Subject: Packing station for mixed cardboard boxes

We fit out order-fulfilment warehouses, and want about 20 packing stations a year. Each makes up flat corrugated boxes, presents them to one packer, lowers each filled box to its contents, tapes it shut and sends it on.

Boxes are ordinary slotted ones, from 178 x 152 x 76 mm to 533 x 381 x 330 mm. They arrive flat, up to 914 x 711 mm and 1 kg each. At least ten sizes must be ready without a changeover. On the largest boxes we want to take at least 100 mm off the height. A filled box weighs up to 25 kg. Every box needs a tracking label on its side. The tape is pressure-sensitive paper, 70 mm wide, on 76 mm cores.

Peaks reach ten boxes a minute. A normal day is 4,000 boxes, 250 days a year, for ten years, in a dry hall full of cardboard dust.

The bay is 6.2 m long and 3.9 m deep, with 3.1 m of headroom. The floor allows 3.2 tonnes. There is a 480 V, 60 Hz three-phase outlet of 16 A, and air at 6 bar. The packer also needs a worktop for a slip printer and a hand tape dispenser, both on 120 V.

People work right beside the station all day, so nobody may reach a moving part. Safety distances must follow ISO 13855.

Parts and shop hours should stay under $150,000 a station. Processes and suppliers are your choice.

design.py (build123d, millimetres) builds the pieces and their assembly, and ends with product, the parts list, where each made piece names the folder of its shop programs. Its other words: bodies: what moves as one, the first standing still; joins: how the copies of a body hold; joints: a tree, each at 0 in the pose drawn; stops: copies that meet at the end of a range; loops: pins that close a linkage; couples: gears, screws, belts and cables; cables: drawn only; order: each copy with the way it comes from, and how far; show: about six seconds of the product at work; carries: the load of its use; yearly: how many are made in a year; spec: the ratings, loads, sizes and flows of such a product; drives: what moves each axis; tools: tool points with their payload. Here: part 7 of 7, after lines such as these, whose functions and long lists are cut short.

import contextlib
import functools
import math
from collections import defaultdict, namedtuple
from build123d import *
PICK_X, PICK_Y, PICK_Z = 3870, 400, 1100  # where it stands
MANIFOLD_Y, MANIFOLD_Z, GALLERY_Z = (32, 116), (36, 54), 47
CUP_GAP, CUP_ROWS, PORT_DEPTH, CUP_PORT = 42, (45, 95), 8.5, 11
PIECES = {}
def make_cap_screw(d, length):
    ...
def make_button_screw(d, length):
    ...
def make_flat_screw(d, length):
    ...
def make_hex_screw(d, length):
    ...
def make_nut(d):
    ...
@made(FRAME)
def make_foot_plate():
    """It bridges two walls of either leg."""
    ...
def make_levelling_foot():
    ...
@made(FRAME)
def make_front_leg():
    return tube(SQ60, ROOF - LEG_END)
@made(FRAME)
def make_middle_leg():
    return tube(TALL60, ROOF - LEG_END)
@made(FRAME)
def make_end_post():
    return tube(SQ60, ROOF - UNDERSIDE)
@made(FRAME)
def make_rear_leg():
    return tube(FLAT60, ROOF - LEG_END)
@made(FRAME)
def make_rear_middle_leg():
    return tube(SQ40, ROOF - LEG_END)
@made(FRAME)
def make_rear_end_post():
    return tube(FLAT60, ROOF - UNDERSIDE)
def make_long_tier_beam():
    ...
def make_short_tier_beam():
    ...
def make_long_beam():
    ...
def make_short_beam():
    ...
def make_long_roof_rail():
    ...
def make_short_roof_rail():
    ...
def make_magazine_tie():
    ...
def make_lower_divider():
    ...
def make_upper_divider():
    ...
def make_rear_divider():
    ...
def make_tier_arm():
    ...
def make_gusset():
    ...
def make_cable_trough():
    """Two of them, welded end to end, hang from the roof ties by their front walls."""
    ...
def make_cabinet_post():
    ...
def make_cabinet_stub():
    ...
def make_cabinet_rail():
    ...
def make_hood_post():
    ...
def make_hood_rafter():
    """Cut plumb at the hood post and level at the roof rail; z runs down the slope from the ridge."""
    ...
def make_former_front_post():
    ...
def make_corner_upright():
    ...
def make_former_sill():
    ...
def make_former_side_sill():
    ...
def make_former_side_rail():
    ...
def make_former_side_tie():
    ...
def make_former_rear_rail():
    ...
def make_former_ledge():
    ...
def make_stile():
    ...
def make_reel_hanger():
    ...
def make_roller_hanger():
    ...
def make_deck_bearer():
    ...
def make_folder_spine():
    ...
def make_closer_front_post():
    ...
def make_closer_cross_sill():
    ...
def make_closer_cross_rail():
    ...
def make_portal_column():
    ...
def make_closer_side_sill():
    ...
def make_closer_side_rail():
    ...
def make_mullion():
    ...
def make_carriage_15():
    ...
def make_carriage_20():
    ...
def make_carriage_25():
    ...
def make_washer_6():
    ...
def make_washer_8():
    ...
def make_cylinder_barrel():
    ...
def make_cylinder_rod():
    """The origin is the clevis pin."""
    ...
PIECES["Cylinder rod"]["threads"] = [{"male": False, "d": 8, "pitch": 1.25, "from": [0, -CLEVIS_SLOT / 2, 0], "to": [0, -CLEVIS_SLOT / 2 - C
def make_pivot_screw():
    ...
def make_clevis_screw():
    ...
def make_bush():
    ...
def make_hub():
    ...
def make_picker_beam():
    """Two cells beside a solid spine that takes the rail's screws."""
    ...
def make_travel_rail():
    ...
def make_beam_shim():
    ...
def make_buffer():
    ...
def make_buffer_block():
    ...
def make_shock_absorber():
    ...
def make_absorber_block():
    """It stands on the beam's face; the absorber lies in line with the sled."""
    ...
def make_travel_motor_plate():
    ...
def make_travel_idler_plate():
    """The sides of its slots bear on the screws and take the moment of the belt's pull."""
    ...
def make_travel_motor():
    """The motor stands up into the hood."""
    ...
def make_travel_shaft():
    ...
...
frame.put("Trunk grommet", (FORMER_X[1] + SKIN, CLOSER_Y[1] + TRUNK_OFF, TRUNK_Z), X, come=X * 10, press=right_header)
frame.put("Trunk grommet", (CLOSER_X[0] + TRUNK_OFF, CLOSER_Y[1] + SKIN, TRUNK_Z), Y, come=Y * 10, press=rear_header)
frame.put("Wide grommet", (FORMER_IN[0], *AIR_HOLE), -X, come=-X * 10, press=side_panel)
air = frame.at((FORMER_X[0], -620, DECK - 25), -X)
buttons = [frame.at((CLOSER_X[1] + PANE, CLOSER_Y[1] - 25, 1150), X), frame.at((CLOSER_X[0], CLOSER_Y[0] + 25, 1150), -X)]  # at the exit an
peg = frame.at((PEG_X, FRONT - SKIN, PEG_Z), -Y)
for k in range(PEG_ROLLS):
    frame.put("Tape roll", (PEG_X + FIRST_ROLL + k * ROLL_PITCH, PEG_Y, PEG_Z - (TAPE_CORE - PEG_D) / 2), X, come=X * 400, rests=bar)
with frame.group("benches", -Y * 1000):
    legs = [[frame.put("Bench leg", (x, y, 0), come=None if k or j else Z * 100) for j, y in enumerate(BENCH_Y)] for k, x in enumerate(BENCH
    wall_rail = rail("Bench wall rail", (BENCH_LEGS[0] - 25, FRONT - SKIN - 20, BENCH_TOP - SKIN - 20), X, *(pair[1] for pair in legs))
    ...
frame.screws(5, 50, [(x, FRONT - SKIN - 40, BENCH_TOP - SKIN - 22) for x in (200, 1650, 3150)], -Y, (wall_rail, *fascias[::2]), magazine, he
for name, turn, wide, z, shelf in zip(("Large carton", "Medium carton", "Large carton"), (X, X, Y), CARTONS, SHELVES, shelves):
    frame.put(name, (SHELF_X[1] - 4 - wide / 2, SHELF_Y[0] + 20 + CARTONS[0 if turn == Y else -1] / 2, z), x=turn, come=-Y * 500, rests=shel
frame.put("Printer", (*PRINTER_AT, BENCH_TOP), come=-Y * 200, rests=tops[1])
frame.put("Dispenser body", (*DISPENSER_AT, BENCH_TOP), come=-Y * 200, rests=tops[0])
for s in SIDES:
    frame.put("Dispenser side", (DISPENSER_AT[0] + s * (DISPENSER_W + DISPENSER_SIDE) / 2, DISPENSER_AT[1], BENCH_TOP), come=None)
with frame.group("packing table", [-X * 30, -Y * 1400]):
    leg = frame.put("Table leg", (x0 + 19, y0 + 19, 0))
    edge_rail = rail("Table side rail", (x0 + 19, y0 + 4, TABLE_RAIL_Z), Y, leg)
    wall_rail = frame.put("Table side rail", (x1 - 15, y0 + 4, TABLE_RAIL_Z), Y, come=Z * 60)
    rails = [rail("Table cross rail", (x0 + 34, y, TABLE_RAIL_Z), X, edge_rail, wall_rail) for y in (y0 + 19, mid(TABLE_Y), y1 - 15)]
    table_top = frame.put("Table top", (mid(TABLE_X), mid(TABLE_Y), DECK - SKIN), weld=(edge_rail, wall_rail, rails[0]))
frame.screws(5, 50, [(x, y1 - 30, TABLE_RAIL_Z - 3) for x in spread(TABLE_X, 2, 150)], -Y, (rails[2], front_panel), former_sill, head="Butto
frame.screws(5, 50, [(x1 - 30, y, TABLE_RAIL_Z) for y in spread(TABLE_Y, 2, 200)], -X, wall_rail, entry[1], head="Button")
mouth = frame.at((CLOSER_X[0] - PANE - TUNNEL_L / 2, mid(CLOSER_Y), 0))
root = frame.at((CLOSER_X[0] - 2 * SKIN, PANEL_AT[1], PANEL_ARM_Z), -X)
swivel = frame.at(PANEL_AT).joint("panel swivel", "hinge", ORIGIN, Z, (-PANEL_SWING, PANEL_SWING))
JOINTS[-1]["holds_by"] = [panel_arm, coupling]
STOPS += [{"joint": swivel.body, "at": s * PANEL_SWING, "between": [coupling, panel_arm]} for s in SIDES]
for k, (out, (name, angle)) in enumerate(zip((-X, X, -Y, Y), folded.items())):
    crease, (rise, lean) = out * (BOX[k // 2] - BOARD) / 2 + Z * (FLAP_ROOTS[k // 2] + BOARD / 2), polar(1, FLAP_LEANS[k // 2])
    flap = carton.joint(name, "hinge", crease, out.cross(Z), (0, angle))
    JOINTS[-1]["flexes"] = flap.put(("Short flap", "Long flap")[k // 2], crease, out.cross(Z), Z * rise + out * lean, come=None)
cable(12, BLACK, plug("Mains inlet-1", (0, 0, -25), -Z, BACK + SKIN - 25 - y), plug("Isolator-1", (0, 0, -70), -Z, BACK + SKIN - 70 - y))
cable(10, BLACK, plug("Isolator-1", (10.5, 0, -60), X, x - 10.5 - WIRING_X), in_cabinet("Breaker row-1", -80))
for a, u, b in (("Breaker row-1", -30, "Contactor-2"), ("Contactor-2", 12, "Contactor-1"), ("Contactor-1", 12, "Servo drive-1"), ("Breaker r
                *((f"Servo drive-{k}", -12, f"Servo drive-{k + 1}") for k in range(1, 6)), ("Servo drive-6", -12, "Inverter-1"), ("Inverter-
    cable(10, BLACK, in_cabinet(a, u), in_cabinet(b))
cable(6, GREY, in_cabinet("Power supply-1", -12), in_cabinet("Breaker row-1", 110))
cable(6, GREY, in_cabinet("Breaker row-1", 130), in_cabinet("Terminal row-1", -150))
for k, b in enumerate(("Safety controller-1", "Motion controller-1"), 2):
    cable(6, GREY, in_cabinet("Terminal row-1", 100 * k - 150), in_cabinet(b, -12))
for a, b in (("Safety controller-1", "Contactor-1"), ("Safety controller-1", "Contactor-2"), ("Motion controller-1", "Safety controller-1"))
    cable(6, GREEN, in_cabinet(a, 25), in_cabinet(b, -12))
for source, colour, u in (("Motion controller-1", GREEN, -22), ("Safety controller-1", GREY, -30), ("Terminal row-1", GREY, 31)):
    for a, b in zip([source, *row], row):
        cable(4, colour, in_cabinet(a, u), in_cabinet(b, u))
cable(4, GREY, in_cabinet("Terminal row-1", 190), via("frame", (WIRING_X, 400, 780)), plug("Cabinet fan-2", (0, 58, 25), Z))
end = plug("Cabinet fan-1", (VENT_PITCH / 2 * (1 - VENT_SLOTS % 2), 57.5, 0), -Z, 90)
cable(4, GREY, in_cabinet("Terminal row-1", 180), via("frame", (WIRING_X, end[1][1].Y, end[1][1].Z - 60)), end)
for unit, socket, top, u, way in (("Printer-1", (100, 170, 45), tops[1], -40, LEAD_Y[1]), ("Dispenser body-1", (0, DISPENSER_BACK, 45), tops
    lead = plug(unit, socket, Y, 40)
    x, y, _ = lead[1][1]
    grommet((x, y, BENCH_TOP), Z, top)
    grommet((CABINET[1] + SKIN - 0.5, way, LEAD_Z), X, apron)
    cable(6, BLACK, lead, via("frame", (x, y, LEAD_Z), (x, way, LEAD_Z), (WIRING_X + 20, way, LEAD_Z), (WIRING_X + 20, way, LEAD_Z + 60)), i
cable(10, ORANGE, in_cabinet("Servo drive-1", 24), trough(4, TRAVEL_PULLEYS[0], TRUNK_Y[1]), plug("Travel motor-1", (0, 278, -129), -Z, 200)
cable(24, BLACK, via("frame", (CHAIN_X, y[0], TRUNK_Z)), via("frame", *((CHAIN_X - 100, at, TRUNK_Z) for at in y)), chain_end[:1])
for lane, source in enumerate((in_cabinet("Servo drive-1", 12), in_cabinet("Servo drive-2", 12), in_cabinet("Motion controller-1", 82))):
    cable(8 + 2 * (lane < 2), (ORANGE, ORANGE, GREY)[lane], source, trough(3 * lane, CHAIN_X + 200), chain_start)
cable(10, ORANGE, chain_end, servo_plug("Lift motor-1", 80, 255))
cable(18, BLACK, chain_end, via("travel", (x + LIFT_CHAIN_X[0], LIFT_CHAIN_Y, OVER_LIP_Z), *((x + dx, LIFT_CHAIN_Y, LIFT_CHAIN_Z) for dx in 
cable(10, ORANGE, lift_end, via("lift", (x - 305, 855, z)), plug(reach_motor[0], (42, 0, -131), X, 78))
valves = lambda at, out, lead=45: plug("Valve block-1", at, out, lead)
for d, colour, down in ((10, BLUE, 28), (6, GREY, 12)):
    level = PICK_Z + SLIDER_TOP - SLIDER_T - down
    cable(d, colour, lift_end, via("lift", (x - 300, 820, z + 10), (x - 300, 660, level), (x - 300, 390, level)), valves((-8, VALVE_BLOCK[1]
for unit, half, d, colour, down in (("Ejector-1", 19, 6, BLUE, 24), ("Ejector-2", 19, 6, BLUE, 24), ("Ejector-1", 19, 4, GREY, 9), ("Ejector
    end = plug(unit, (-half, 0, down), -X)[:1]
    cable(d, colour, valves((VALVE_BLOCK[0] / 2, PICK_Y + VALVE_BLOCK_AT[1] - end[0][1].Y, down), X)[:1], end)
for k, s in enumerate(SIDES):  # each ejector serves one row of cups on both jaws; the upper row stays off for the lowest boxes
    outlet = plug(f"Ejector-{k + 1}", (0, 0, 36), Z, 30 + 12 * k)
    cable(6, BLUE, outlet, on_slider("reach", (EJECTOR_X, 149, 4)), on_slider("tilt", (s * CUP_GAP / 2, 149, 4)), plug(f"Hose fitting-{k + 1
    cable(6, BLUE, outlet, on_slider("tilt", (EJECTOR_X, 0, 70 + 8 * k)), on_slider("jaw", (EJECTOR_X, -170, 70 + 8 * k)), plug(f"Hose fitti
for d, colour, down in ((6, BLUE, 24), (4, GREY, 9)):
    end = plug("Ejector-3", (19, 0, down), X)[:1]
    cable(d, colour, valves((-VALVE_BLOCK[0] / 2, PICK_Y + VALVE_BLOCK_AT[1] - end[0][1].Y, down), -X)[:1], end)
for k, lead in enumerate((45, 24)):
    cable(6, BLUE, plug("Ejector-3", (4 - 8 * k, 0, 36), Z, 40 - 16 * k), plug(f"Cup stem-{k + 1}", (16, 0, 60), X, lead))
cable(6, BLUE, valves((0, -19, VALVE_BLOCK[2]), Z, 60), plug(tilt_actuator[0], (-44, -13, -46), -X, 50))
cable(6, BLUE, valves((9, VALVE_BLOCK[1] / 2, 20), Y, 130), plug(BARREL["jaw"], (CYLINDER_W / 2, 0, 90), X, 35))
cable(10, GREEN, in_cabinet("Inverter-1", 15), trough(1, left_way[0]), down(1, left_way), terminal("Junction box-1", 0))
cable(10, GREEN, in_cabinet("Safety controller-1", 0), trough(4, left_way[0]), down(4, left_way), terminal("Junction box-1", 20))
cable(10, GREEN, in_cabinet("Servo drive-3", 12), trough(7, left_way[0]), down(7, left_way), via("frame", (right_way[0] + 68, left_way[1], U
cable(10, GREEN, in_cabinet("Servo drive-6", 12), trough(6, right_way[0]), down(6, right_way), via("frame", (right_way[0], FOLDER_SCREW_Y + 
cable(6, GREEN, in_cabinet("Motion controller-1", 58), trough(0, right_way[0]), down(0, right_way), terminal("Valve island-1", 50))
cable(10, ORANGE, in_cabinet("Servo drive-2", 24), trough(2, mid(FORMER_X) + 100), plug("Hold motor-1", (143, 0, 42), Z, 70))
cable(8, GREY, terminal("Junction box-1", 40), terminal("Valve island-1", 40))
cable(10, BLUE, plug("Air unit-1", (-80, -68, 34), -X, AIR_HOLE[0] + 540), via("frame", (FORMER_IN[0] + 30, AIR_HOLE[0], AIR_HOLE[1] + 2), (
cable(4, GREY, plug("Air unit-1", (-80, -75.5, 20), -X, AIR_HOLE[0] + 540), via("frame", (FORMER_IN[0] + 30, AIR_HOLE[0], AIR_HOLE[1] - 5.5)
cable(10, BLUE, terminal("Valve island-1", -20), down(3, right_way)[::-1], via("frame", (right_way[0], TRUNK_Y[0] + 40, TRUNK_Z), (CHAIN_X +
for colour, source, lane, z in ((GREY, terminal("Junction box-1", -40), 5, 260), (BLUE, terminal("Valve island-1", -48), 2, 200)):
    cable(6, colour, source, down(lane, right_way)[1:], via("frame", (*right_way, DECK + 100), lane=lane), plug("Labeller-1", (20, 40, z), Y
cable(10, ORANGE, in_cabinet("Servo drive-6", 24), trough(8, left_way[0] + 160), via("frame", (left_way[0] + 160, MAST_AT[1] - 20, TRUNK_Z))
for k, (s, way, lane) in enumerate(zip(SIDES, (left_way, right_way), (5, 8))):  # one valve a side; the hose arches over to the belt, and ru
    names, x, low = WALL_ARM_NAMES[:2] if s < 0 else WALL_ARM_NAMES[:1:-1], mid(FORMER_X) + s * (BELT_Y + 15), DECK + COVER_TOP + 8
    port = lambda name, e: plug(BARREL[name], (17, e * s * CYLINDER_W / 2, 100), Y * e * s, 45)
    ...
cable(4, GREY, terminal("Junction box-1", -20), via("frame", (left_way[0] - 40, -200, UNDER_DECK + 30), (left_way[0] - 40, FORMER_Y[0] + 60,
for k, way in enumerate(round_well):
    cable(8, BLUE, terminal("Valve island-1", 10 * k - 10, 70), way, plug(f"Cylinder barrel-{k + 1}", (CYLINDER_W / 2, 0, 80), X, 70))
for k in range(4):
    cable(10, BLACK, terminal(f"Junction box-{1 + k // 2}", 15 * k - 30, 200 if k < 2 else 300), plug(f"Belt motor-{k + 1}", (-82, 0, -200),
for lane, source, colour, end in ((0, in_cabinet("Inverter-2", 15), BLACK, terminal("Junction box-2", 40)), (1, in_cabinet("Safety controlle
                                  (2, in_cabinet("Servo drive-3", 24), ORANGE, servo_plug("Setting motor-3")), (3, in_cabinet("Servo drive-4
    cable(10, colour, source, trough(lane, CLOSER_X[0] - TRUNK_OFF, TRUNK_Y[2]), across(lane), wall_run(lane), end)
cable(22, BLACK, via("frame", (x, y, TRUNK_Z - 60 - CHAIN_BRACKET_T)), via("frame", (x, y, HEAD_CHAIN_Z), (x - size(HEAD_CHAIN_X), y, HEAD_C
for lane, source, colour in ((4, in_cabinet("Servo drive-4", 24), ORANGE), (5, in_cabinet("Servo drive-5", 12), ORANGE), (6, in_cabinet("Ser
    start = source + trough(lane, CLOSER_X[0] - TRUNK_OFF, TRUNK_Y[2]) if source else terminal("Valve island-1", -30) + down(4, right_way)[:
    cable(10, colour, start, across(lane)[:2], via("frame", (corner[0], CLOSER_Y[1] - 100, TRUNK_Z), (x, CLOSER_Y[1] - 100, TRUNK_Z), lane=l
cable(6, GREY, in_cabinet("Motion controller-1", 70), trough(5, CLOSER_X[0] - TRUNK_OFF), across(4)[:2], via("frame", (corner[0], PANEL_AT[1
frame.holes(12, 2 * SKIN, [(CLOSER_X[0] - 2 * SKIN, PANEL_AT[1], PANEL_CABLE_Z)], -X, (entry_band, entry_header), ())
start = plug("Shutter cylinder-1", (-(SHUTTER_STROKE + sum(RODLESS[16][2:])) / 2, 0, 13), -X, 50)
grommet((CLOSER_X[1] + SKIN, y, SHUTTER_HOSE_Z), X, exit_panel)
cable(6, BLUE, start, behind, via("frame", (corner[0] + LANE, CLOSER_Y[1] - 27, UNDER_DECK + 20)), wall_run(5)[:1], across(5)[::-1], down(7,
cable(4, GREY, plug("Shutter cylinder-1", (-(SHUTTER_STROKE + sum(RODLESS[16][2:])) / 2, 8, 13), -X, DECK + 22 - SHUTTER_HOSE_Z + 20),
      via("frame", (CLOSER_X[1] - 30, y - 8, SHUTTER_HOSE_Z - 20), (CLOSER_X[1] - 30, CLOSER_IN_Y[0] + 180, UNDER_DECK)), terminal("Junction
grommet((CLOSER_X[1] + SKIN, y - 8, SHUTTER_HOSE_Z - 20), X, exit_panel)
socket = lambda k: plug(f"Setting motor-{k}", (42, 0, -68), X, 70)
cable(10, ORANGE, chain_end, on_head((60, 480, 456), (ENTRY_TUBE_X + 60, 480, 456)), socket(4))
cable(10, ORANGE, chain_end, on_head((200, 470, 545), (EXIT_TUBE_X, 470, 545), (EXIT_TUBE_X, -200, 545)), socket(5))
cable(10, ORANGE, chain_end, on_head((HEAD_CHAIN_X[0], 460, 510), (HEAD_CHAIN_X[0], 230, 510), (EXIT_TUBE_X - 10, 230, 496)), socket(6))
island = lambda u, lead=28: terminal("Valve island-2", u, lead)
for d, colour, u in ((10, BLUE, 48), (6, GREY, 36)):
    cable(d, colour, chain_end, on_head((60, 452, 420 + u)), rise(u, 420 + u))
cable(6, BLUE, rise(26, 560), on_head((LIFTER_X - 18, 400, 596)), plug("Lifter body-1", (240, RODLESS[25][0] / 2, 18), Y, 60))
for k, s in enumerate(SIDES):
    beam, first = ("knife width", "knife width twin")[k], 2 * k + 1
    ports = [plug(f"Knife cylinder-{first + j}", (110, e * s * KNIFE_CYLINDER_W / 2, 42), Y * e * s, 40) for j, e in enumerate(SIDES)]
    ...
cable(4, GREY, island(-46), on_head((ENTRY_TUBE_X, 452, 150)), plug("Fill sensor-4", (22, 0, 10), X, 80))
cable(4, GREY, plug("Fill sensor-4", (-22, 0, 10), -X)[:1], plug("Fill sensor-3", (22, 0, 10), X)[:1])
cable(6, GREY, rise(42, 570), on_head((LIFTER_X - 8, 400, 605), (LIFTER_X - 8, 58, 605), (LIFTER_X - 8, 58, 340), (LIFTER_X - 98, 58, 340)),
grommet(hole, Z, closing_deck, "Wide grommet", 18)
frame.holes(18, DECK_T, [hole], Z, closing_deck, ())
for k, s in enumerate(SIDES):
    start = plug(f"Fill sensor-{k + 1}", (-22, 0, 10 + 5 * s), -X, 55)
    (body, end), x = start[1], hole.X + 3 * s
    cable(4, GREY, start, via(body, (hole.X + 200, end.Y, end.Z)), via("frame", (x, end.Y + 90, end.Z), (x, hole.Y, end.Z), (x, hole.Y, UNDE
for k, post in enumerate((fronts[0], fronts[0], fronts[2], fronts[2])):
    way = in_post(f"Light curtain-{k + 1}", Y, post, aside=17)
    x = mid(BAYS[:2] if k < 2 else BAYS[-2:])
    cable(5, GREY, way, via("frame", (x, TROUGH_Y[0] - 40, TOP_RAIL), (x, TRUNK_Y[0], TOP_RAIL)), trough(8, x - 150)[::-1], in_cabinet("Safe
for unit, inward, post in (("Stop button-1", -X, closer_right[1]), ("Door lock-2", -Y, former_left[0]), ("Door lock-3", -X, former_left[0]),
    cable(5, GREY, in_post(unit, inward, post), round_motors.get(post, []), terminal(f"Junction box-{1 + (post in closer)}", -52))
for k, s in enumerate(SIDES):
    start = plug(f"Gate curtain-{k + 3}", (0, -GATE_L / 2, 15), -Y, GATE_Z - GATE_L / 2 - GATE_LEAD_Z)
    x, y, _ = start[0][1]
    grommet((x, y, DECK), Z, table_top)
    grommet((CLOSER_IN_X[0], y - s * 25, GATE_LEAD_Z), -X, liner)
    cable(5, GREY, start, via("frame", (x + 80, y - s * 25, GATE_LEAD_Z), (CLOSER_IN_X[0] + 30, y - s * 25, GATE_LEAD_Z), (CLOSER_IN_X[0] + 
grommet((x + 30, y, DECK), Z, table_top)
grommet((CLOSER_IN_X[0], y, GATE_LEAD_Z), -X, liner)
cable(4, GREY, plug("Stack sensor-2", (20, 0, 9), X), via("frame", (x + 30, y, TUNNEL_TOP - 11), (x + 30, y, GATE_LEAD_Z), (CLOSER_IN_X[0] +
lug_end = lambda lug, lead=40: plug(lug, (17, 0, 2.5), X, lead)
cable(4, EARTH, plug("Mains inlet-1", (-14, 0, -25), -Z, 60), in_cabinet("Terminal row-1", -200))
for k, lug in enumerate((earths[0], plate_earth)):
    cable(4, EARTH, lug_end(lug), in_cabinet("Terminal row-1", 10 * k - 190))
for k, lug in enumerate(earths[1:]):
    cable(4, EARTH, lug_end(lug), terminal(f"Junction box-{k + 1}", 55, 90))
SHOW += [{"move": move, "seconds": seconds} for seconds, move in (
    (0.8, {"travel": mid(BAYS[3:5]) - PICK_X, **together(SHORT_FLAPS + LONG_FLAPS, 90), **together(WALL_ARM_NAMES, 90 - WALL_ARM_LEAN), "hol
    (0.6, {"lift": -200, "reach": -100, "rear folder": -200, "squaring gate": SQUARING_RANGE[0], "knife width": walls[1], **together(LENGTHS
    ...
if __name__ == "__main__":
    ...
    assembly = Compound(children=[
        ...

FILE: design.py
        *copies("Long tier beam", make_long_tier_beam()),  # Long tier beam
        *copies("Long beam", make_long_beam()),  # Long beam
        *copies("Long roof rail", make_long_roof_rail()),  # Long roof rail
        *copies("Lower divider", make_lower_divider()),  # Lower divider
        *copies("Upper divider", make_upper_divider()),  # Upper divider
        *copies("Rear divider", make_rear_divider()),  # Rear divider
        *copies("Gusset", make_gusset()),  # Gusset
        *copies("Short tier beam", make_short_tier_beam()),  # Short tier beam
        *copies("Short beam", make_short_beam()),  # Short beam
        *copies("Short roof rail", make_short_roof_rail()),  # Short roof rail
        *copies("Magazine tie", make_magazine_tie()),  # Magazine tie
        *copies("Cable trough", make_cable_trough()),  # Cable trough
        *copies("Tier arm", make_tier_arm()),  # Tier arm
        *copies("Cabinet post", make_cabinet_post()),  # Cabinet post
        *copies("Cabinet stub", make_cabinet_stub()),  # Cabinet stub
        *copies("Hood post", make_hood_post()),  # Hood post
        *copies("Hood rafter", make_hood_rafter()),  # Hood rafter
        *copies("Cabinet rail", make_cabinet_rail()),  # Cabinet rail
        PLACES["Former front post"][0] * make_former_front_post(),  # Former front post-1
        *copies("Corner upright", make_corner_upright()),  # Corner upright
        *copies("Former sill", make_former_sill()),  # Former sill
        *copies("Former rear rail", make_former_rear_rail()),  # Former rear rail
        *copies("Former side sill", make_former_side_sill()),  # Former side sill
        *copies("Mullion", make_mullion()),  # Mullion
        *copies("Former side rail", make_former_side_rail()),  # Former side rail
        *copies("Former side tie", make_former_side_tie()),  # Former side tie
        *copies("Former ledge", make_former_ledge()),  # Former ledge
        PLACES["Deck bearer"][0] * make_deck_bearer(),  # Deck bearer-1
        PLACES["Folder spine"][0] * make_folder_spine(),  # Folder spine-1
        *copies("Stile", make_stile()),  # Stile
        *copies("Reel hanger", make_reel_hanger()),  # Reel hanger
        PLACES["Roller hanger"][0] * make_roller_hanger(),  # Roller hanger-1
        *copies("Closer front post", make_closer_front_post()),  # Closer front post
        *copies("Closer cross sill", make_closer_cross_sill()),  # Closer cross sill
        *copies("Closer cross rail", make_closer_cross_rail()),  # Closer cross rail
        *copies("Portal column", make_portal_column()),  # Portal column
        *copies("Column pad", make_column_pad()),  # Column pad
        *copies("Closer side sill", make_closer_side_sill()),  # Closer side sill
        *copies("Closer side rail", make_closer_side_rail()),  # Closer side rail
        *copies("Levelling foot", make_levelling_foot()),  # Levelling foot
        PLACES["Closer entry panel"][0] * make_closer_entry_panel(),  # Closer entry panel-1
        PLACES["Former side panel"][0] * make_former_side_panel(),  # Former side panel-1
        PLACES["Chain anchor"][0] * make_chain_anchor(),  # Chain anchor-1
        *copies("Wide grommet", make_wide_grommet()),  # Wide grommet
        *copies("Earth lug", make_earth_lug()),  # Earth lug
        *copies("Short rail", make_short_rail()),  # Short rail
        *copies("Carriage 15", make_carriage_15()),  # Carriage 15
        PLACES["Folder slider"][0] * make_folder_slider(),  # Folder slider-1
        PLACES["Folder screw"][0] * make_folder_screw(),  # Folder screw-1
        *copies("Ball nut", make_ball_nut()),  # Ball nut
        *copies("Nut block", make_nut_block()),  # Nut block
        *copies("End block", make_end_block()),  # End block
        *copies("Outer ring 6001", make_outer_ring_6001()),  # Outer ring 6001
        *copies("Inner ring 6001", make_inner_ring_6001()),  # Inner ring 6001
        *copies("Motor housing", make_motor_housing()),  # Motor housing
        *copies("Coupling", make_coupling()),  # Coupling
        *copies("Setting motor", make_setting_motor()),  # Setting motor
        *copies("Setting shaft", make_setting_shaft()),  # Setting shaft
        *copies("Folder bracket", make_folder_bracket()),  # Folder bracket
        *copies("Folder cheek", make_folder_cheek()),  # Folder cheek
        *copies("Hub", make_hub()),  # Hub
        *copies("Folder crank", make_folder_crank()),  # Folder crank
        *copies("Short paddle", make_short_paddle()),  # Short paddle
        *copies("Bush", make_bush()),  # Bush
        *copies("Cylinder barrel", make_cylinder_barrel()),  # Cylinder barrel
        *copies("Cylinder rod", make_cylinder_rod()),  # Cylinder rod
        *copies("Clevis screw", make_clevis_screw()),  # Clevis screw
        *copies("Pivot screw", make_pivot_screw()),  # Pivot screw
        PLACES["Forming deck"][0] * make_forming_deck(),  # Forming deck-1
        *copies("Idler post", make_idler_post()),  # Idler post
        *copies("Reach idler core", make_reach_idler_core()),  # Reach idler core
        *copies("Reach idler", make_reach_idler()),  # Reach idler
        *copies("Belt slide", make_belt_slide()),  # Belt slide
        *copies("Belt motor", make_belt_motor()),  # Belt motor
        *copies("Belt shaft", make_belt_shaft()),  # Belt shaft
        *copies("Drive pulley", make_drive_pulley()),  # Drive pulley
        *copies("Washer 8", make_washer_8()),  # Washer 8
        *copies("Belt post", make_belt_post()),  # Belt post
        *copies("Forming belt beam", make_forming_belt_beam()),  # Forming belt beam
        *copies("Jack block", make_jack_block()),  # Jack block
        *copies("Take up plate", make_take_up_plate()),  # Take up plate
        *copies("Pulley stud", make_pulley_stud()),  # Pulley stud
        *copies("Return pulley", make_return_pulley()),  # Return pulley
        *copies("Spacer", make_spacer()),  # Spacer
        *copies("Washer 6", make_washer_6()),  # Washer 6
        *copies("Forming belt cover", make_forming_belt_cover()),  # Forming belt cover
        *copies("Forming belt", make_forming_belt()),  # Forming belt
        *copies("Tape head", make_tape_head()),  # Tape head
        *copies("Tape arm", make_tape_arm()),  # Tape arm
        *copies("Trunk grommet", make_trunk_grommet()),  # Trunk grommet
        *copies("Valve island", make_valve_island()),  # Valve island
        *copies("Junction box", make_junction_box()),  # Junction box
        *copies("Opposed screw", make_opposed_screw()),  # Opposed screw
        *copies("Folder block", make_folder_block()),  # Folder block
        *copies("Long paddle", make_long_paddle()),  # Long paddle
        *copies("Reach stand", make_reach_stand()),  # Reach stand
        PLACES["Labeller"][0] * make_labeller(),  # Labeller-1
        PLACES["Tamp pad"][0] * make_tamp_pad(),  # Tamp pad-1
        *copies("Hold column", make_hold_column()),  # Hold column
        *copies("Stop collar", make_stop_collar()),  # Stop collar
        *copies("Ball bush", make_ball_bush()),  # Ball bush
        PLACES["Hold bridge"][0] * make_hold_bridge(),  # Hold bridge-1
        PLACES["Cross shaft"][0] * make_cross_shaft(),  # Cross shaft-1
        PLACES["Hold motor"][0] * make_hold_motor(),  # Hold motor-1
        PLACES["Hollow shaft"][0] * make_hollow_shaft(),  # Hollow shaft-1
        *copies("Hold pulley", make_hold_pulley()),  # Hold pulley
        PLACES["Hold bar"][0] * make_hold_bar(),  # Hold bar-1
        PLACES["Hold head"][0] * make_hold_head(),  # Hold head-1
        *copies("Hold belt", make_hold_belt()),  # Hold belt
        *copies("Reach clamp", make_reach_clamp()),  # Reach clamp
        PLACES["Tape feeder"][0] * make_tape_feeder(),  # Tape feeder-1
        *copies("Beam shim", make_beam_shim()),  # Beam shim
        *copies("Picker beam", make_picker_beam()),  # Picker beam
        *copies("Travel rail", make_travel_rail()),  # Travel rail
        *copies("Carriage 25", make_carriage_25()),  # Carriage 25
        PLACES["Lower sled"][0] * make_lower_sled(),  # Lower sled-1
        PLACES["Upper sled"][0] * make_upper_sled(),  # Upper sled-1
        *copies("Absorber block", make_absorber_block()),  # Absorber block
        *copies("Shock absorber", make_shock_absorber()),  # Shock absorber
        PLACES["Travel motor plate"][0] * make_travel_motor_plate(),  # Travel motor plate-1
        PLACES["Travel motor"][0] * make_travel_motor(),  # Travel motor-1
        PLACES["Travel shaft"][0] * make_travel_shaft(),  # Travel shaft-1
        PLACES["Travel pulley"][0] * make_travel_pulley(),  # Travel pulley-1
        PLACES["Travel idler plate"][0] * make_travel_idler_plate(),  # Travel idler plate-1
        *copies("Lift idler core", make_lift_idler_core()),  # Lift idler core
        PLACES["Travel idler"][0] * make_travel_idler(),  # Travel idler-1
        PLACES["Travel belt"][0] * make_travel_belt(),  # Travel belt-1
        PLACES["Belt tongue"][0] * make_belt_tongue(),  # Belt tongue-1
        *copies("Travel clamp", make_travel_clamp()),  # Travel clamp
        *copies("Mast", make_mast()),  # Mast
        *copies("Lift rail", make_lift_rail()),  # Lift rail
        *copies("Carriage 20", make_carriage_20()),  # Carriage 20
        *copies("Buffer", make_buffer()),  # Buffer
        *copies("Buffer block", make_buffer_block()),  # Buffer block
        PLACES["Lift plate"][0] * make_lift_plate(),  # Lift plate-1
        PLACES["Lift motor plate"][0] * make_lift_motor_plate(),  # Lift motor plate-1
        PLACES["Lift motor"][0] * make_lift_motor(),  # Lift motor-1
        PLACES["Lift shaft"][0] * make_lift_shaft(),  # Lift shaft-1
        PLACES["Lift pulley"][0] * make_lift_pulley(),  # Lift pulley-1
        PLACES["Tow arm"][0] * make_tow_arm(),  # Tow arm-1
        PLACES["Lift idler"][0] * make_lift_idler(),  # Lift idler-1
        PLACES["Lift belt"][0] * make_lift_belt(),  # Lift belt-1
        PLACES["Reach arm"][0] * make_reach_arm(),  # Reach arm-1
        *copies("Reach rail", make_reach_rail()),  # Reach rail
        *copies("Chain bracket", make_chain_bracket()),  # Chain bracket
        PLACES["Reach slider"][0] * make_reach_slider(),  # Reach slider-1
        PLACES["Tilt hanger"][0] * make_tilt_hanger(),  # Tilt hanger-1
        *copies("Reach motor plate", make_reach_motor_plate()),  # Reach motor plate
        *copies("Reach motor", make_reach_motor()),  # Reach motor
        *copies("Reach shaft", make_reach_shaft()),  # Reach shaft
        *copies("Reach pulley", make_reach_pulley()),  # Reach pulley
        PLACES["Reach belt"][0] * make_reach_belt(),  # Reach belt-1
        PLACES["Clamp riser"][0] * make_clamp_riser(),  # Clamp riser-1
        *copies("Vane actuator", make_vane_actuator()),  # Vane actuator
        PLACES["Tilt shaft"][0] * make_tilt_shaft(),  # Tilt shaft-1
        PLACES["Tilt hub"][0] * make_tilt_hub(),  # Tilt hub-1
        PLACES["Plain cheek"][0] * make_plain_cheek(),  # Plain cheek-1
        PLACES["Tapped cheek"][0] * make_tapped_cheek(),  # Tapped cheek-1
        PLACES["Fixed jaw"][0] * make_fixed_jaw(),  # Fixed jaw-1
        *copies("Suction cup", make_suction_cup()),  # Suction cup
        *copies("Hose fitting", make_hose_fitting()),  # Hose fitting
        PLACES["Jaw crank"][0] * make_jaw_crank(),  # Jaw crank-1
        PLACES["Swing jaw"][0] * make_swing_jaw(),  # Swing jaw-1
        *copies("Jaw sector", make_jaw_sector()),  # Jaw sector
        *copies("Cam follower", make_cam_follower()),  # Cam follower
        *copies("Ejector", make_ejector()),  # Ejector
        *copies("Stack sensor", make_stack_sensor()),  # Stack sensor
        PLACES["Valve block"][0] * make_valve_block(),  # Valve block-1
        *copies("Cup stem", make_cup_stem()),  # Cup stem
        PLACES["Hold post"][0] * make_hold_post(),  # Hold post-1
        PLACES["Hold plate"][0] * make_hold_plate(),  # Hold plate-1
        PLACES["Gate plate"][0] * make_gate_plate(),  # Gate plate-1
        PLACES["Closing deck"][0] * make_closing_deck(),  # Closing deck-1
        *copies("Closing belt beam", make_closing_belt_beam()),  # Closing belt beam
        *copies("Closing belt cover", make_closing_belt_cover()),  # Closing belt cover
        PLACES["Box guide"][0] * make_box_guide(),  # Box guide-1
        PLACES["Guide bar"][0] * make_guide_bar(),  # Guide bar-1
        *copies("Guide pin", make_guide_pin()),  # Guide pin
        *copies("Fill sensor", make_fill_sensor()),  # Fill sensor
        *copies("Closing belt", make_closing_belt()),  # Closing belt
        *copies("Head rail", make_head_rail()),  # Head rail
        PLACES["Head back plate"][0] * make_head_back_plate(),  # Head back plate-1
        *copies("Carriage pad", make_carriage_pad()),  # Carriage pad
        PLACES["Head entry tube"][0] * make_head_entry_tube(),  # Head entry tube-1
        PLACES["Head end tube"][0] * make_head_end_tube(),  # Head end tube-1
        PLACES["Head side tube"][0] * make_head_side_tube(),  # Head side tube-1
        PLACES["Width pad"][0] * make_width_pad(),  # Width pad-1
        PLACES["Narrow pad"][0] * make_narrow_pad(),  # Narrow pad-1
        PLACES["Nut plate"][0] * make_nut_plate(),  # Nut plate-1
        PLACES["Head bracket"][0] * make_head_bracket(),  # Head bracket-1
        *copies("Width rail", make_width_rail()),  # Width rail
        *copies("Knife beam", make_knife_beam()),  # Knife beam
        PLACES["Width screw"][0] * make_width_screw(),  # Width screw-1
        *copies("Knife slider", make_knife_slider()),  # Knife slider
        *copies("Flap hanger", make_flap_hanger()),  # Flap hanger
        *copies("Hanger foot", make_hanger_foot()),  # Hanger foot
        *copies("Long creaser", make_long_creaser()),  # Long creaser
        *copies("Flap shaft", make_flap_shaft()),  # Flap shaft
        *copies("Flap arm", make_flap_arm()),  # Flap arm
        *copies("Top paddle", make_top_paddle()),  # Top paddle
        *copies("Knife block", make_knife_block()),  # Knife block
        *copies("Corner post", make_corner_post()),  # Corner post
        *copies("Corner foot", make_corner_foot()),  # Corner foot
        *copies("Knife cylinder", make_knife_cylinder()),  # Knife cylinder
        *copies("Knife rods", make_knife_rods()),  # Knife rods
        *copies("Knife holder", make_knife_holder()),  # Knife holder
        *copies("Corner knife", make_corner_knife()),  # Corner knife
        *copies("Anvil stem", make_anvil_stem()),  # Anvil stem
        *copies("Corner anvil", make_corner_anvil()),  # Corner anvil
        *copies("Flap plate", make_flap_plate()),  # Flap plate
        *copies("Short creaser", make_short_creaser()),  # Short creaser
        *copies("End paddle", make_end_paddle()),  # End paddle
        PLACES["Lifter body"][0] * make_lifter_body(),  # Lifter body-1
        PLACES["Lifter carriage"][0] * make_lifter_carriage(),  # Lifter carriage-1
        PLACES["Shifter bracket"][0] * make_shifter_bracket(),  # Shifter bracket-1
        PLACES["Shifter body"][0] * make_shifter_body(),  # Shifter body-1
        PLACES["Shifter carriage"][0] * make_shifter_carriage(),  # Shifter carriage-1
        PLACES["Tape carrier"][0] * make_tape_carrier(),  # Tape carrier-1
        *copies("Reel spindle", make_reel_spindle()),  # Reel spindle
        *copies("Reel hub", make_reel_hub()),  # Reel hub
        PLACES["Upper tape"][0] * make_upper_tape(),  # Upper tape-1
        *copies("Reel brake", make_reel_brake()),  # Reel brake
        PLACES["Reel disc"][0] * make_reel_disc(),  # Reel disc-1
        *copies("Reel knob", make_reel_knob()),  # Reel knob
        PLACES["Head shroud"][0] * make_head_shroud(),  # Head shroud-1
        PLACES["Head screw"][0] * make_head_screw(),  # Head screw-1
        PLACES["Head nut"][0] * make_head_nut(),  # Head nut-1
        PLACES["Lift housing"][0] * make_lift_housing(),  # Lift housing-1
        *copies("Outer ring 7004", make_outer_ring_7004()),  # Outer ring 7004
        *copies("Inner ring 7004", make_inner_ring_7004()),  # Inner ring 7004
        PLACES["Bearing nut"][0] * make_bearing_nut(),  # Bearing nut-1
        PLACES["Head coupling"][0] * make_head_coupling(),  # Head coupling-1
        PLACES["Head motor"][0] * make_head_motor(),  # Head motor-1
        PLACES["Head shaft"][0] * make_head_shaft(),  # Head shaft-1
        PLACES["Top bearing plate"][0] * make_top_bearing_plate(),  # Top bearing plate-1
        *copies("Cassette 790", make_cassette_790()),  # Cassette 790
        *copies("Cassette 620", make_cassette_620()),  # Cassette 620
        *copies("Cassette 540", make_cassette_540()),  # Cassette 540
        *copies("Cassette 500", make_cassette_500()),  # Cassette 500
        *copies("Blank guide", make_blank_guide()),  # Blank guide
        *copies("Clamp lever", make_clamp_lever()),  # Clamp lever
        PLACES["Slip holder"][0] * make_slip_holder(),  # Slip holder-1
        PLACES["Holder rod"][0] * make_holder_rod(),  # Holder rod-1
        *copies("Gate curtain", make_gate_curtain()),  # Gate curtain
        PLACES["Mounting plate"][0] * make_mounting_plate(),  # Mounting plate-1
        *copies("Servo drive", make_servo_drive()),  # Servo drive
        *copies("Inverter", make_inverter()),  # Inverter
        PLACES["Motion controller"][0] * make_motion_controller(),  # Motion controller-1
        PLACES["Safety controller"][0] * make_safety_controller(),  # Safety controller-1
        PLACES["Power supply"][0] * make_power_supply(),  # Power supply-1
        *copies("Contactor", make_contactor()),  # Contactor
        PLACES["Breaker row"][0] * make_breaker_row(),  # Breaker row-1
        PLACES["Transformer"][0] * make_transformer(),  # Transformer-1
        PLACES["Terminal row"][0] * make_terminal_row(),  # Terminal row-1
        PLACES["Cabinet apron"][0] * make_cabinet_apron(),  # Cabinet apron-1
        PLACES["Cabinet roof"][0] * make_cabinet_roof(),  # Cabinet roof-1
        *copies("Cabinet fan", make_cabinet_fan()),  # Cabinet fan
        *copies("Closer hatch", make_closer_hatch()),  # Closer hatch
        *copies("Hatch lock", make_hatch_lock()),  # Hatch lock
        *copies("Lock tongue", make_lock_tongue()),  # Lock tongue
        PLACES["Closer front panel"][0] * make_closer_front_panel(),  # Closer front panel-1
        PLACES["Plinth"][0] * make_plinth(),  # Plinth-1
        PLACES["Closer exit panel"][0] * make_closer_exit_panel(),  # Closer exit panel-1
        PLACES["Closer rear panel"][0] * make_closer_rear_panel(),  # Closer rear panel-1
        PLACES["Closer rear pane"][0] * make_closer_rear_pane(),  # Closer rear pane-1
        PLACES["Closer rear header"][0] * make_closer_rear_header(),  # Closer rear header-1
        PLACES["Exit pane"][0] * make_exit_pane(),  # Exit pane-1
        PLACES["Shutter guide"][0] * make_shutter_guide(),  # Shutter guide-1
        PLACES["Shutter cylinder"][0] * make_shutter_cylinder(),  # Shutter cylinder-1
        PLACES["Shutter carriage"][0] * make_shutter_carriage(),  # Shutter carriage-1
        PLACES["Exit shutter"][0] * make_exit_shutter(),  # Exit shutter-1
        PLACES["Closer exit header"][0] * make_closer_exit_header(),  # Closer exit header-1
        PLACES["Entry pane"][0] * make_entry_pane(),  # Entry pane-1
        PLACES["Closer entry header"][0] * make_closer_entry_header(),  # Closer entry header-1
        PLACES["Closer side band"][0] * make_closer_side_band(),  # Closer side band-1
        PLACES["Closer front header"][0] * make_closer_front_header(),  # Closer front header-1
        *copies("Cell band", make_cell_band()),  # Cell band
        PLACES["Closer roof"][0] * make_closer_roof(),  # Closer roof-1
        *copies("Door lock", make_door_lock()),  # Door lock
        PLACES["Closer door"][0] * make_closer_door(),  # Closer door-1
        *copies("Hinge frame leaf", make_hinge_frame_leaf()),  # Hinge frame leaf
        *copies("Hinge door leaf", make_hinge_door_leaf()),  # Hinge door leaf
        *copies("Lock armature", make_lock_armature()),  # Lock armature
        *copies("Door stile", make_door_stile()),  # Door stile
        PLACES["Door handle"][0] * make_door_handle(),  # Door handle-1
        PLACES["Former right panel"][0] * make_former_right_panel(),  # Former right panel-1
        PLACES["Former front panel"][0] * make_former_front_panel(),  # Former front panel-1
        PLACES["Former side header"][0] * make_former_side_header(),  # Former side header-1
        PLACES["Former front header"][0] * make_former_front_header(),  # Former front header-1
        PLACES["Former right header"][0] * make_former_right_header(),  # Former right header-1
        PLACES["Former right pane"][0] * make_former_right_pane(),  # Former right pane-1
        PLACES["Former rear pane"][0] * make_former_rear_pane(),  # Former rear pane-1
        *copies("Low side guard", make_low_side_guard()),  # Low side guard
        PLACES["Former roof"][0] * make_former_roof(),  # Former roof-1
        PLACES["Former side door"][0] * make_former_side_door(),  # Former side door-1
        PLACES["Former front door"][0] * make_former_front_door(),  # Former front door-1
        PLACES["Long lower fascia"][0] * make_long_lower_fascia(),  # Long lower fascia-1
        PLACES["Long middle fascia"][0] * make_long_middle_fascia(),  # Long middle fascia-1
        PLACES["Long top fascia"][0] * make_long_top_fascia(),  # Long top fascia-1
        PLACES["Short lower fascia"][0] * make_short_lower_fascia(),  # Short lower fascia-1
        PLACES["Short middle fascia"][0] * make_short_middle_fascia(),  # Short middle fascia-1
        PLACES["Short top fascia"][0] * make_short_top_fascia(),  # Short top fascia-1
        PLACES["Cabinet floor"][0] * make_cabinet_floor(),  # Cabinet floor-1
        PLACES["Cabinet front"][0] * make_cabinet_front(),  # Cabinet front-1
        PLACES["Cabinet back"][0] * make_cabinet_back(),  # Cabinet back-1
        PLACES["Hood end"][0] * make_hood_end(),  # Hood end-1
        *copies("Hood side", make_hood_side()),  # Hood side
        *copies("Crown", make_crown()),  # Crown
        PLACES["Name strip"][0] * make_name_strip(),  # Name strip-1
        PLACES["Left band"][0] * make_left_band(),  # Left band-1
        PLACES["Right band"][0] * make_right_band(),  # Right band-1
        PLACES["Hood roof"][0] * make_hood_roof(),  # Hood roof-1
        PLACES["Hood slope"][0] * make_hood_slope(),  # Hood slope-1
        PLACES["Magazine roof"][0] * make_magazine_roof(),  # Magazine roof-1
        PLACES["Long lane floor"][0] * make_long_lane_floor(),  # Long lane floor-1
        PLACES["Short lane floor"][0] * make_short_lane_floor(),  # Short lane floor-1
        PLACES["Long rear pane"][0] * make_long_rear_pane(),  # Long rear pane-1
        PLACES["Short rear pane"][0] * make_short_rear_pane(),  # Short rear pane-1
        PLACES["Web roller"][0] * make_web_roller(),  # Web roller-1
        PLACES["Reel flange"][0] * make_reel_flange(),  # Reel flange-1
        PLACES["Lower tape"][0] * make_lower_tape(),  # Lower tape-1
        PLACES["Reel bar"][0] * make_reel_bar(),  # Reel bar-1
        PLACES["Isolator"][0] * make_isolator(),  # Isolator-1
        PLACES["Mains inlet"][0] * make_mains_inlet(),  # Mains inlet-1
        PLACES["Cabinet cover"][0] * make_cabinet_cover(),  # Cabinet cover-1
        *copies("Light curtain", make_light_curtain()),  # Light curtain
        PLACES["Air unit"][0] * make_air_unit(),  # Air unit-1
        *copies("Stop button", make_stop_button()),  # Stop button
        PLACES["Peg bracket"][0] * make_peg_bracket(),  # Peg bracket-1
        PLACES["Roll peg"][0] * make_roll_peg(),  # Roll peg-1
        *copies("Tape roll", make_tape_roll()),  # Tape roll
        *copies("Bench leg", make_bench_leg()),  # Bench leg
        PLACES["Bench wall rail"][0] * make_bench_wall_rail(),  # Bench wall rail-1
        *copies("Long bench rail", make_long_bench_rail()),  # Long bench rail
        *copies("Short bench rail", make_short_bench_rail()),  # Short bench rail
        *copies("Bench cross rail", make_bench_cross_rail()),  # Bench cross rail
        *copies("Bench rib", make_bench_rib()),  # Bench rib
        *copies("Shelf side", make_shelf_side()),  # Shelf side
        *copies("Shelf", make_shelf()),  # Shelf
        PLACES["Shelf back"][0] * make_shelf_back(),  # Shelf back-1
        *copies("Bin side", make_bin_side()),  # Bin side
        PLACES["Bin floor"][0] * make_bin_floor(),  # Bin floor-1
        PLACES["Bin slope"][0] * make_bin_slope(),  # Bin slope-1
        PLACES["Long bench top"][0] * make_long_bench_top(),  # Long bench top-1
        PLACES["Short bench top"][0] * make_short_bench_top(),  # Short bench top-1
        PLACES["Bag hoop"][0] * make_bag_hoop(),  # Bag hoop-1
        *copies("Large carton", make_large_carton()),  # Large carton
        PLACES["Medium carton"][0] * make_medium_carton(),  # Medium carton-1
        PLACES["Printer"][0] * make_printer(),  # Printer-1
        PLACES["Dispenser body"][0] * make_dispenser_body(),  # Dispenser body-1
        *copies("Dispenser side", make_dispenser_side()),  # Dispenser side
        PLACES["Table leg"][0] * make_table_leg(),  # Table leg-1
        *copies("Table side rail", make_table_side_rail()),  # Table side rail
        *copies("Table cross rail", make_table_cross_rail()),  # Table cross rail
        PLACES["Table top"][0] * make_table_top(),  # Table top-1
        PLACES["Tunnel roof"][0] * make_tunnel_roof(),  # Tunnel roof-1
        *copies("Tunnel cheek", make_tunnel_cheek()),  # Tunnel cheek

        PLACES["Panel arm"][0] * make_panel_arm(),  # Panel arm-1
        PLACES["Panel swivel"][0] * make_panel_swivel(),  # Panel swivel-1
        PLACES["Operator panel"][0] * make_operator_panel(),  # Operator panel-1
        PLACES["Screen"][0] * make_screen(),  # Screen-1
        PLACES["Box"][0] * make_box(),  # Box-1
        *copies("Short flap", make_short_flap()),  # Short flap
        *copies("Long flap", make_long_flap()),  # Long flap
        PLACES["Box feeler"][0] * make_box_feeler(),  # Box feeler-1
        *copies("Grommet", make_grommet()),  # Grommet
        *copies("Button screw M5x8", make_button_screw(5, 8)),  # Button screw M5x8
        *copies("Button screw M5x12", make_button_screw(5, 12)),  # Button screw M5x12
        *copies("Button screw M5x20", make_button_screw(5, 20)),  # Button screw M5x20
        *copies("Button screw M5x50", make_button_screw(5, 50)),  # Button screw M5x50
        *copies("Cap screw M3x8", make_cap_screw(3, 8)),  # Cap screw M3x8
        *copies("Cap screw M4x12", make_cap_screw(4, 12)),  # Cap screw M4x12
        *copies("Cap screw M4x16", make_cap_screw(4, 16)),  # Cap screw M4x16
        *copies("Cap screw M4x30", make_cap_screw(4, 30)),  # Cap screw M4x30
        *copies("Cap screw M5x16", make_cap_screw(5, 16)),  # Cap screw M5x16
        *copies("Cap screw M5x20", make_cap_screw(5, 20)),  # Cap screw M5x20
        *copies("Cap screw M5x30", make_cap_screw(5, 30)),  # Cap screw M5x30
        *copies("Cap screw M5x65", make_cap_screw(5, 65)),  # Cap screw M5x65
        *copies("Cap screw M6x20", make_cap_screw(6, 20)),  # Cap screw M6x20
        *copies("Cap screw M6x25", make_cap_screw(6, 25)),  # Cap screw M6x25
        *copies("Cap screw M6x55", make_cap_screw(6, 55)),  # Cap screw M6x55
        *copies("Cap screw M8x25", make_cap_screw(8, 25)),  # Cap screw M8x25
        *copies("Cap screw M8x40", make_cap_screw(8, 40)),  # Cap screw M8x40
        *copies("Cap screw M8x60", make_cap_screw(8, 60)),  # Cap screw M8x60
        *copies("Flat screw M5x16", make_flat_screw(5, 16)),  # Flat screw M5x16
        *copies("Flat screw M6x20", make_flat_screw(6, 20)),  # Flat screw M6x20
        *copies("Hex screw M12x140", make_hex_screw(12, 140)),  # Hex screw M12x140
        *copies("Nut M4", make_nut(4)),  # Nut M4
        *copies("Nut M5", make_nut(5)),  # Nut M5
        *copies("Nut M6", make_nut(6)),  # Nut M6
        *copies("Nut M8", make_nut(8)),  # Nut M8
        *copies("Nut M12", make_nut(12)),  # Nut M12
        *copies("Nut M20", make_nut(20)),  # Nut M20
    ])

product = {
    "name": "Automated packing station",
    "yearly": 20,
    "pieces": PIECES,
    "bodies": BODIES,
    "joins": JOINS,
    "joints": JOINTS,
    "stops": STOPS,
    "loops": LOOPS,
    "couples": COUPLES,
    "drives": DRIVES,
    "cables": CABLES,
    "order": ORDER,
    "show": SHOW,
    "tools": [{"on": "Fixed jaw-1", "at": [PICK_X, PICK_Y, PICK_Z], "payload_kg": 1}],
    "carries": [{"on": ["Closing deck-1"], "newtons": 250}, {"on": ["Table top-1"], "newtons": 250}, {"on": ["Long bench top-1"], "newtons": 750}, {"on": ["Cassette 790-2"], "newtons": 400}],
    "spec": {
        "size": [5537, 3404, 2769],
        "grams": 2800000,
        "volts": 480,
        "watts": 8300,
        "flows": [{"of": "air", "in": [PICK_X - CUP_GAP / 2, PICK_Y + CUP_ROWS[0], PICK_Z + 4], "out": [PICK_X - CUP_GAP / 2, PICK_Y + MANIFOLD_Y[1] + 10, PICK_Z + GALLERY_Z], "bore": 3}],
    },
}
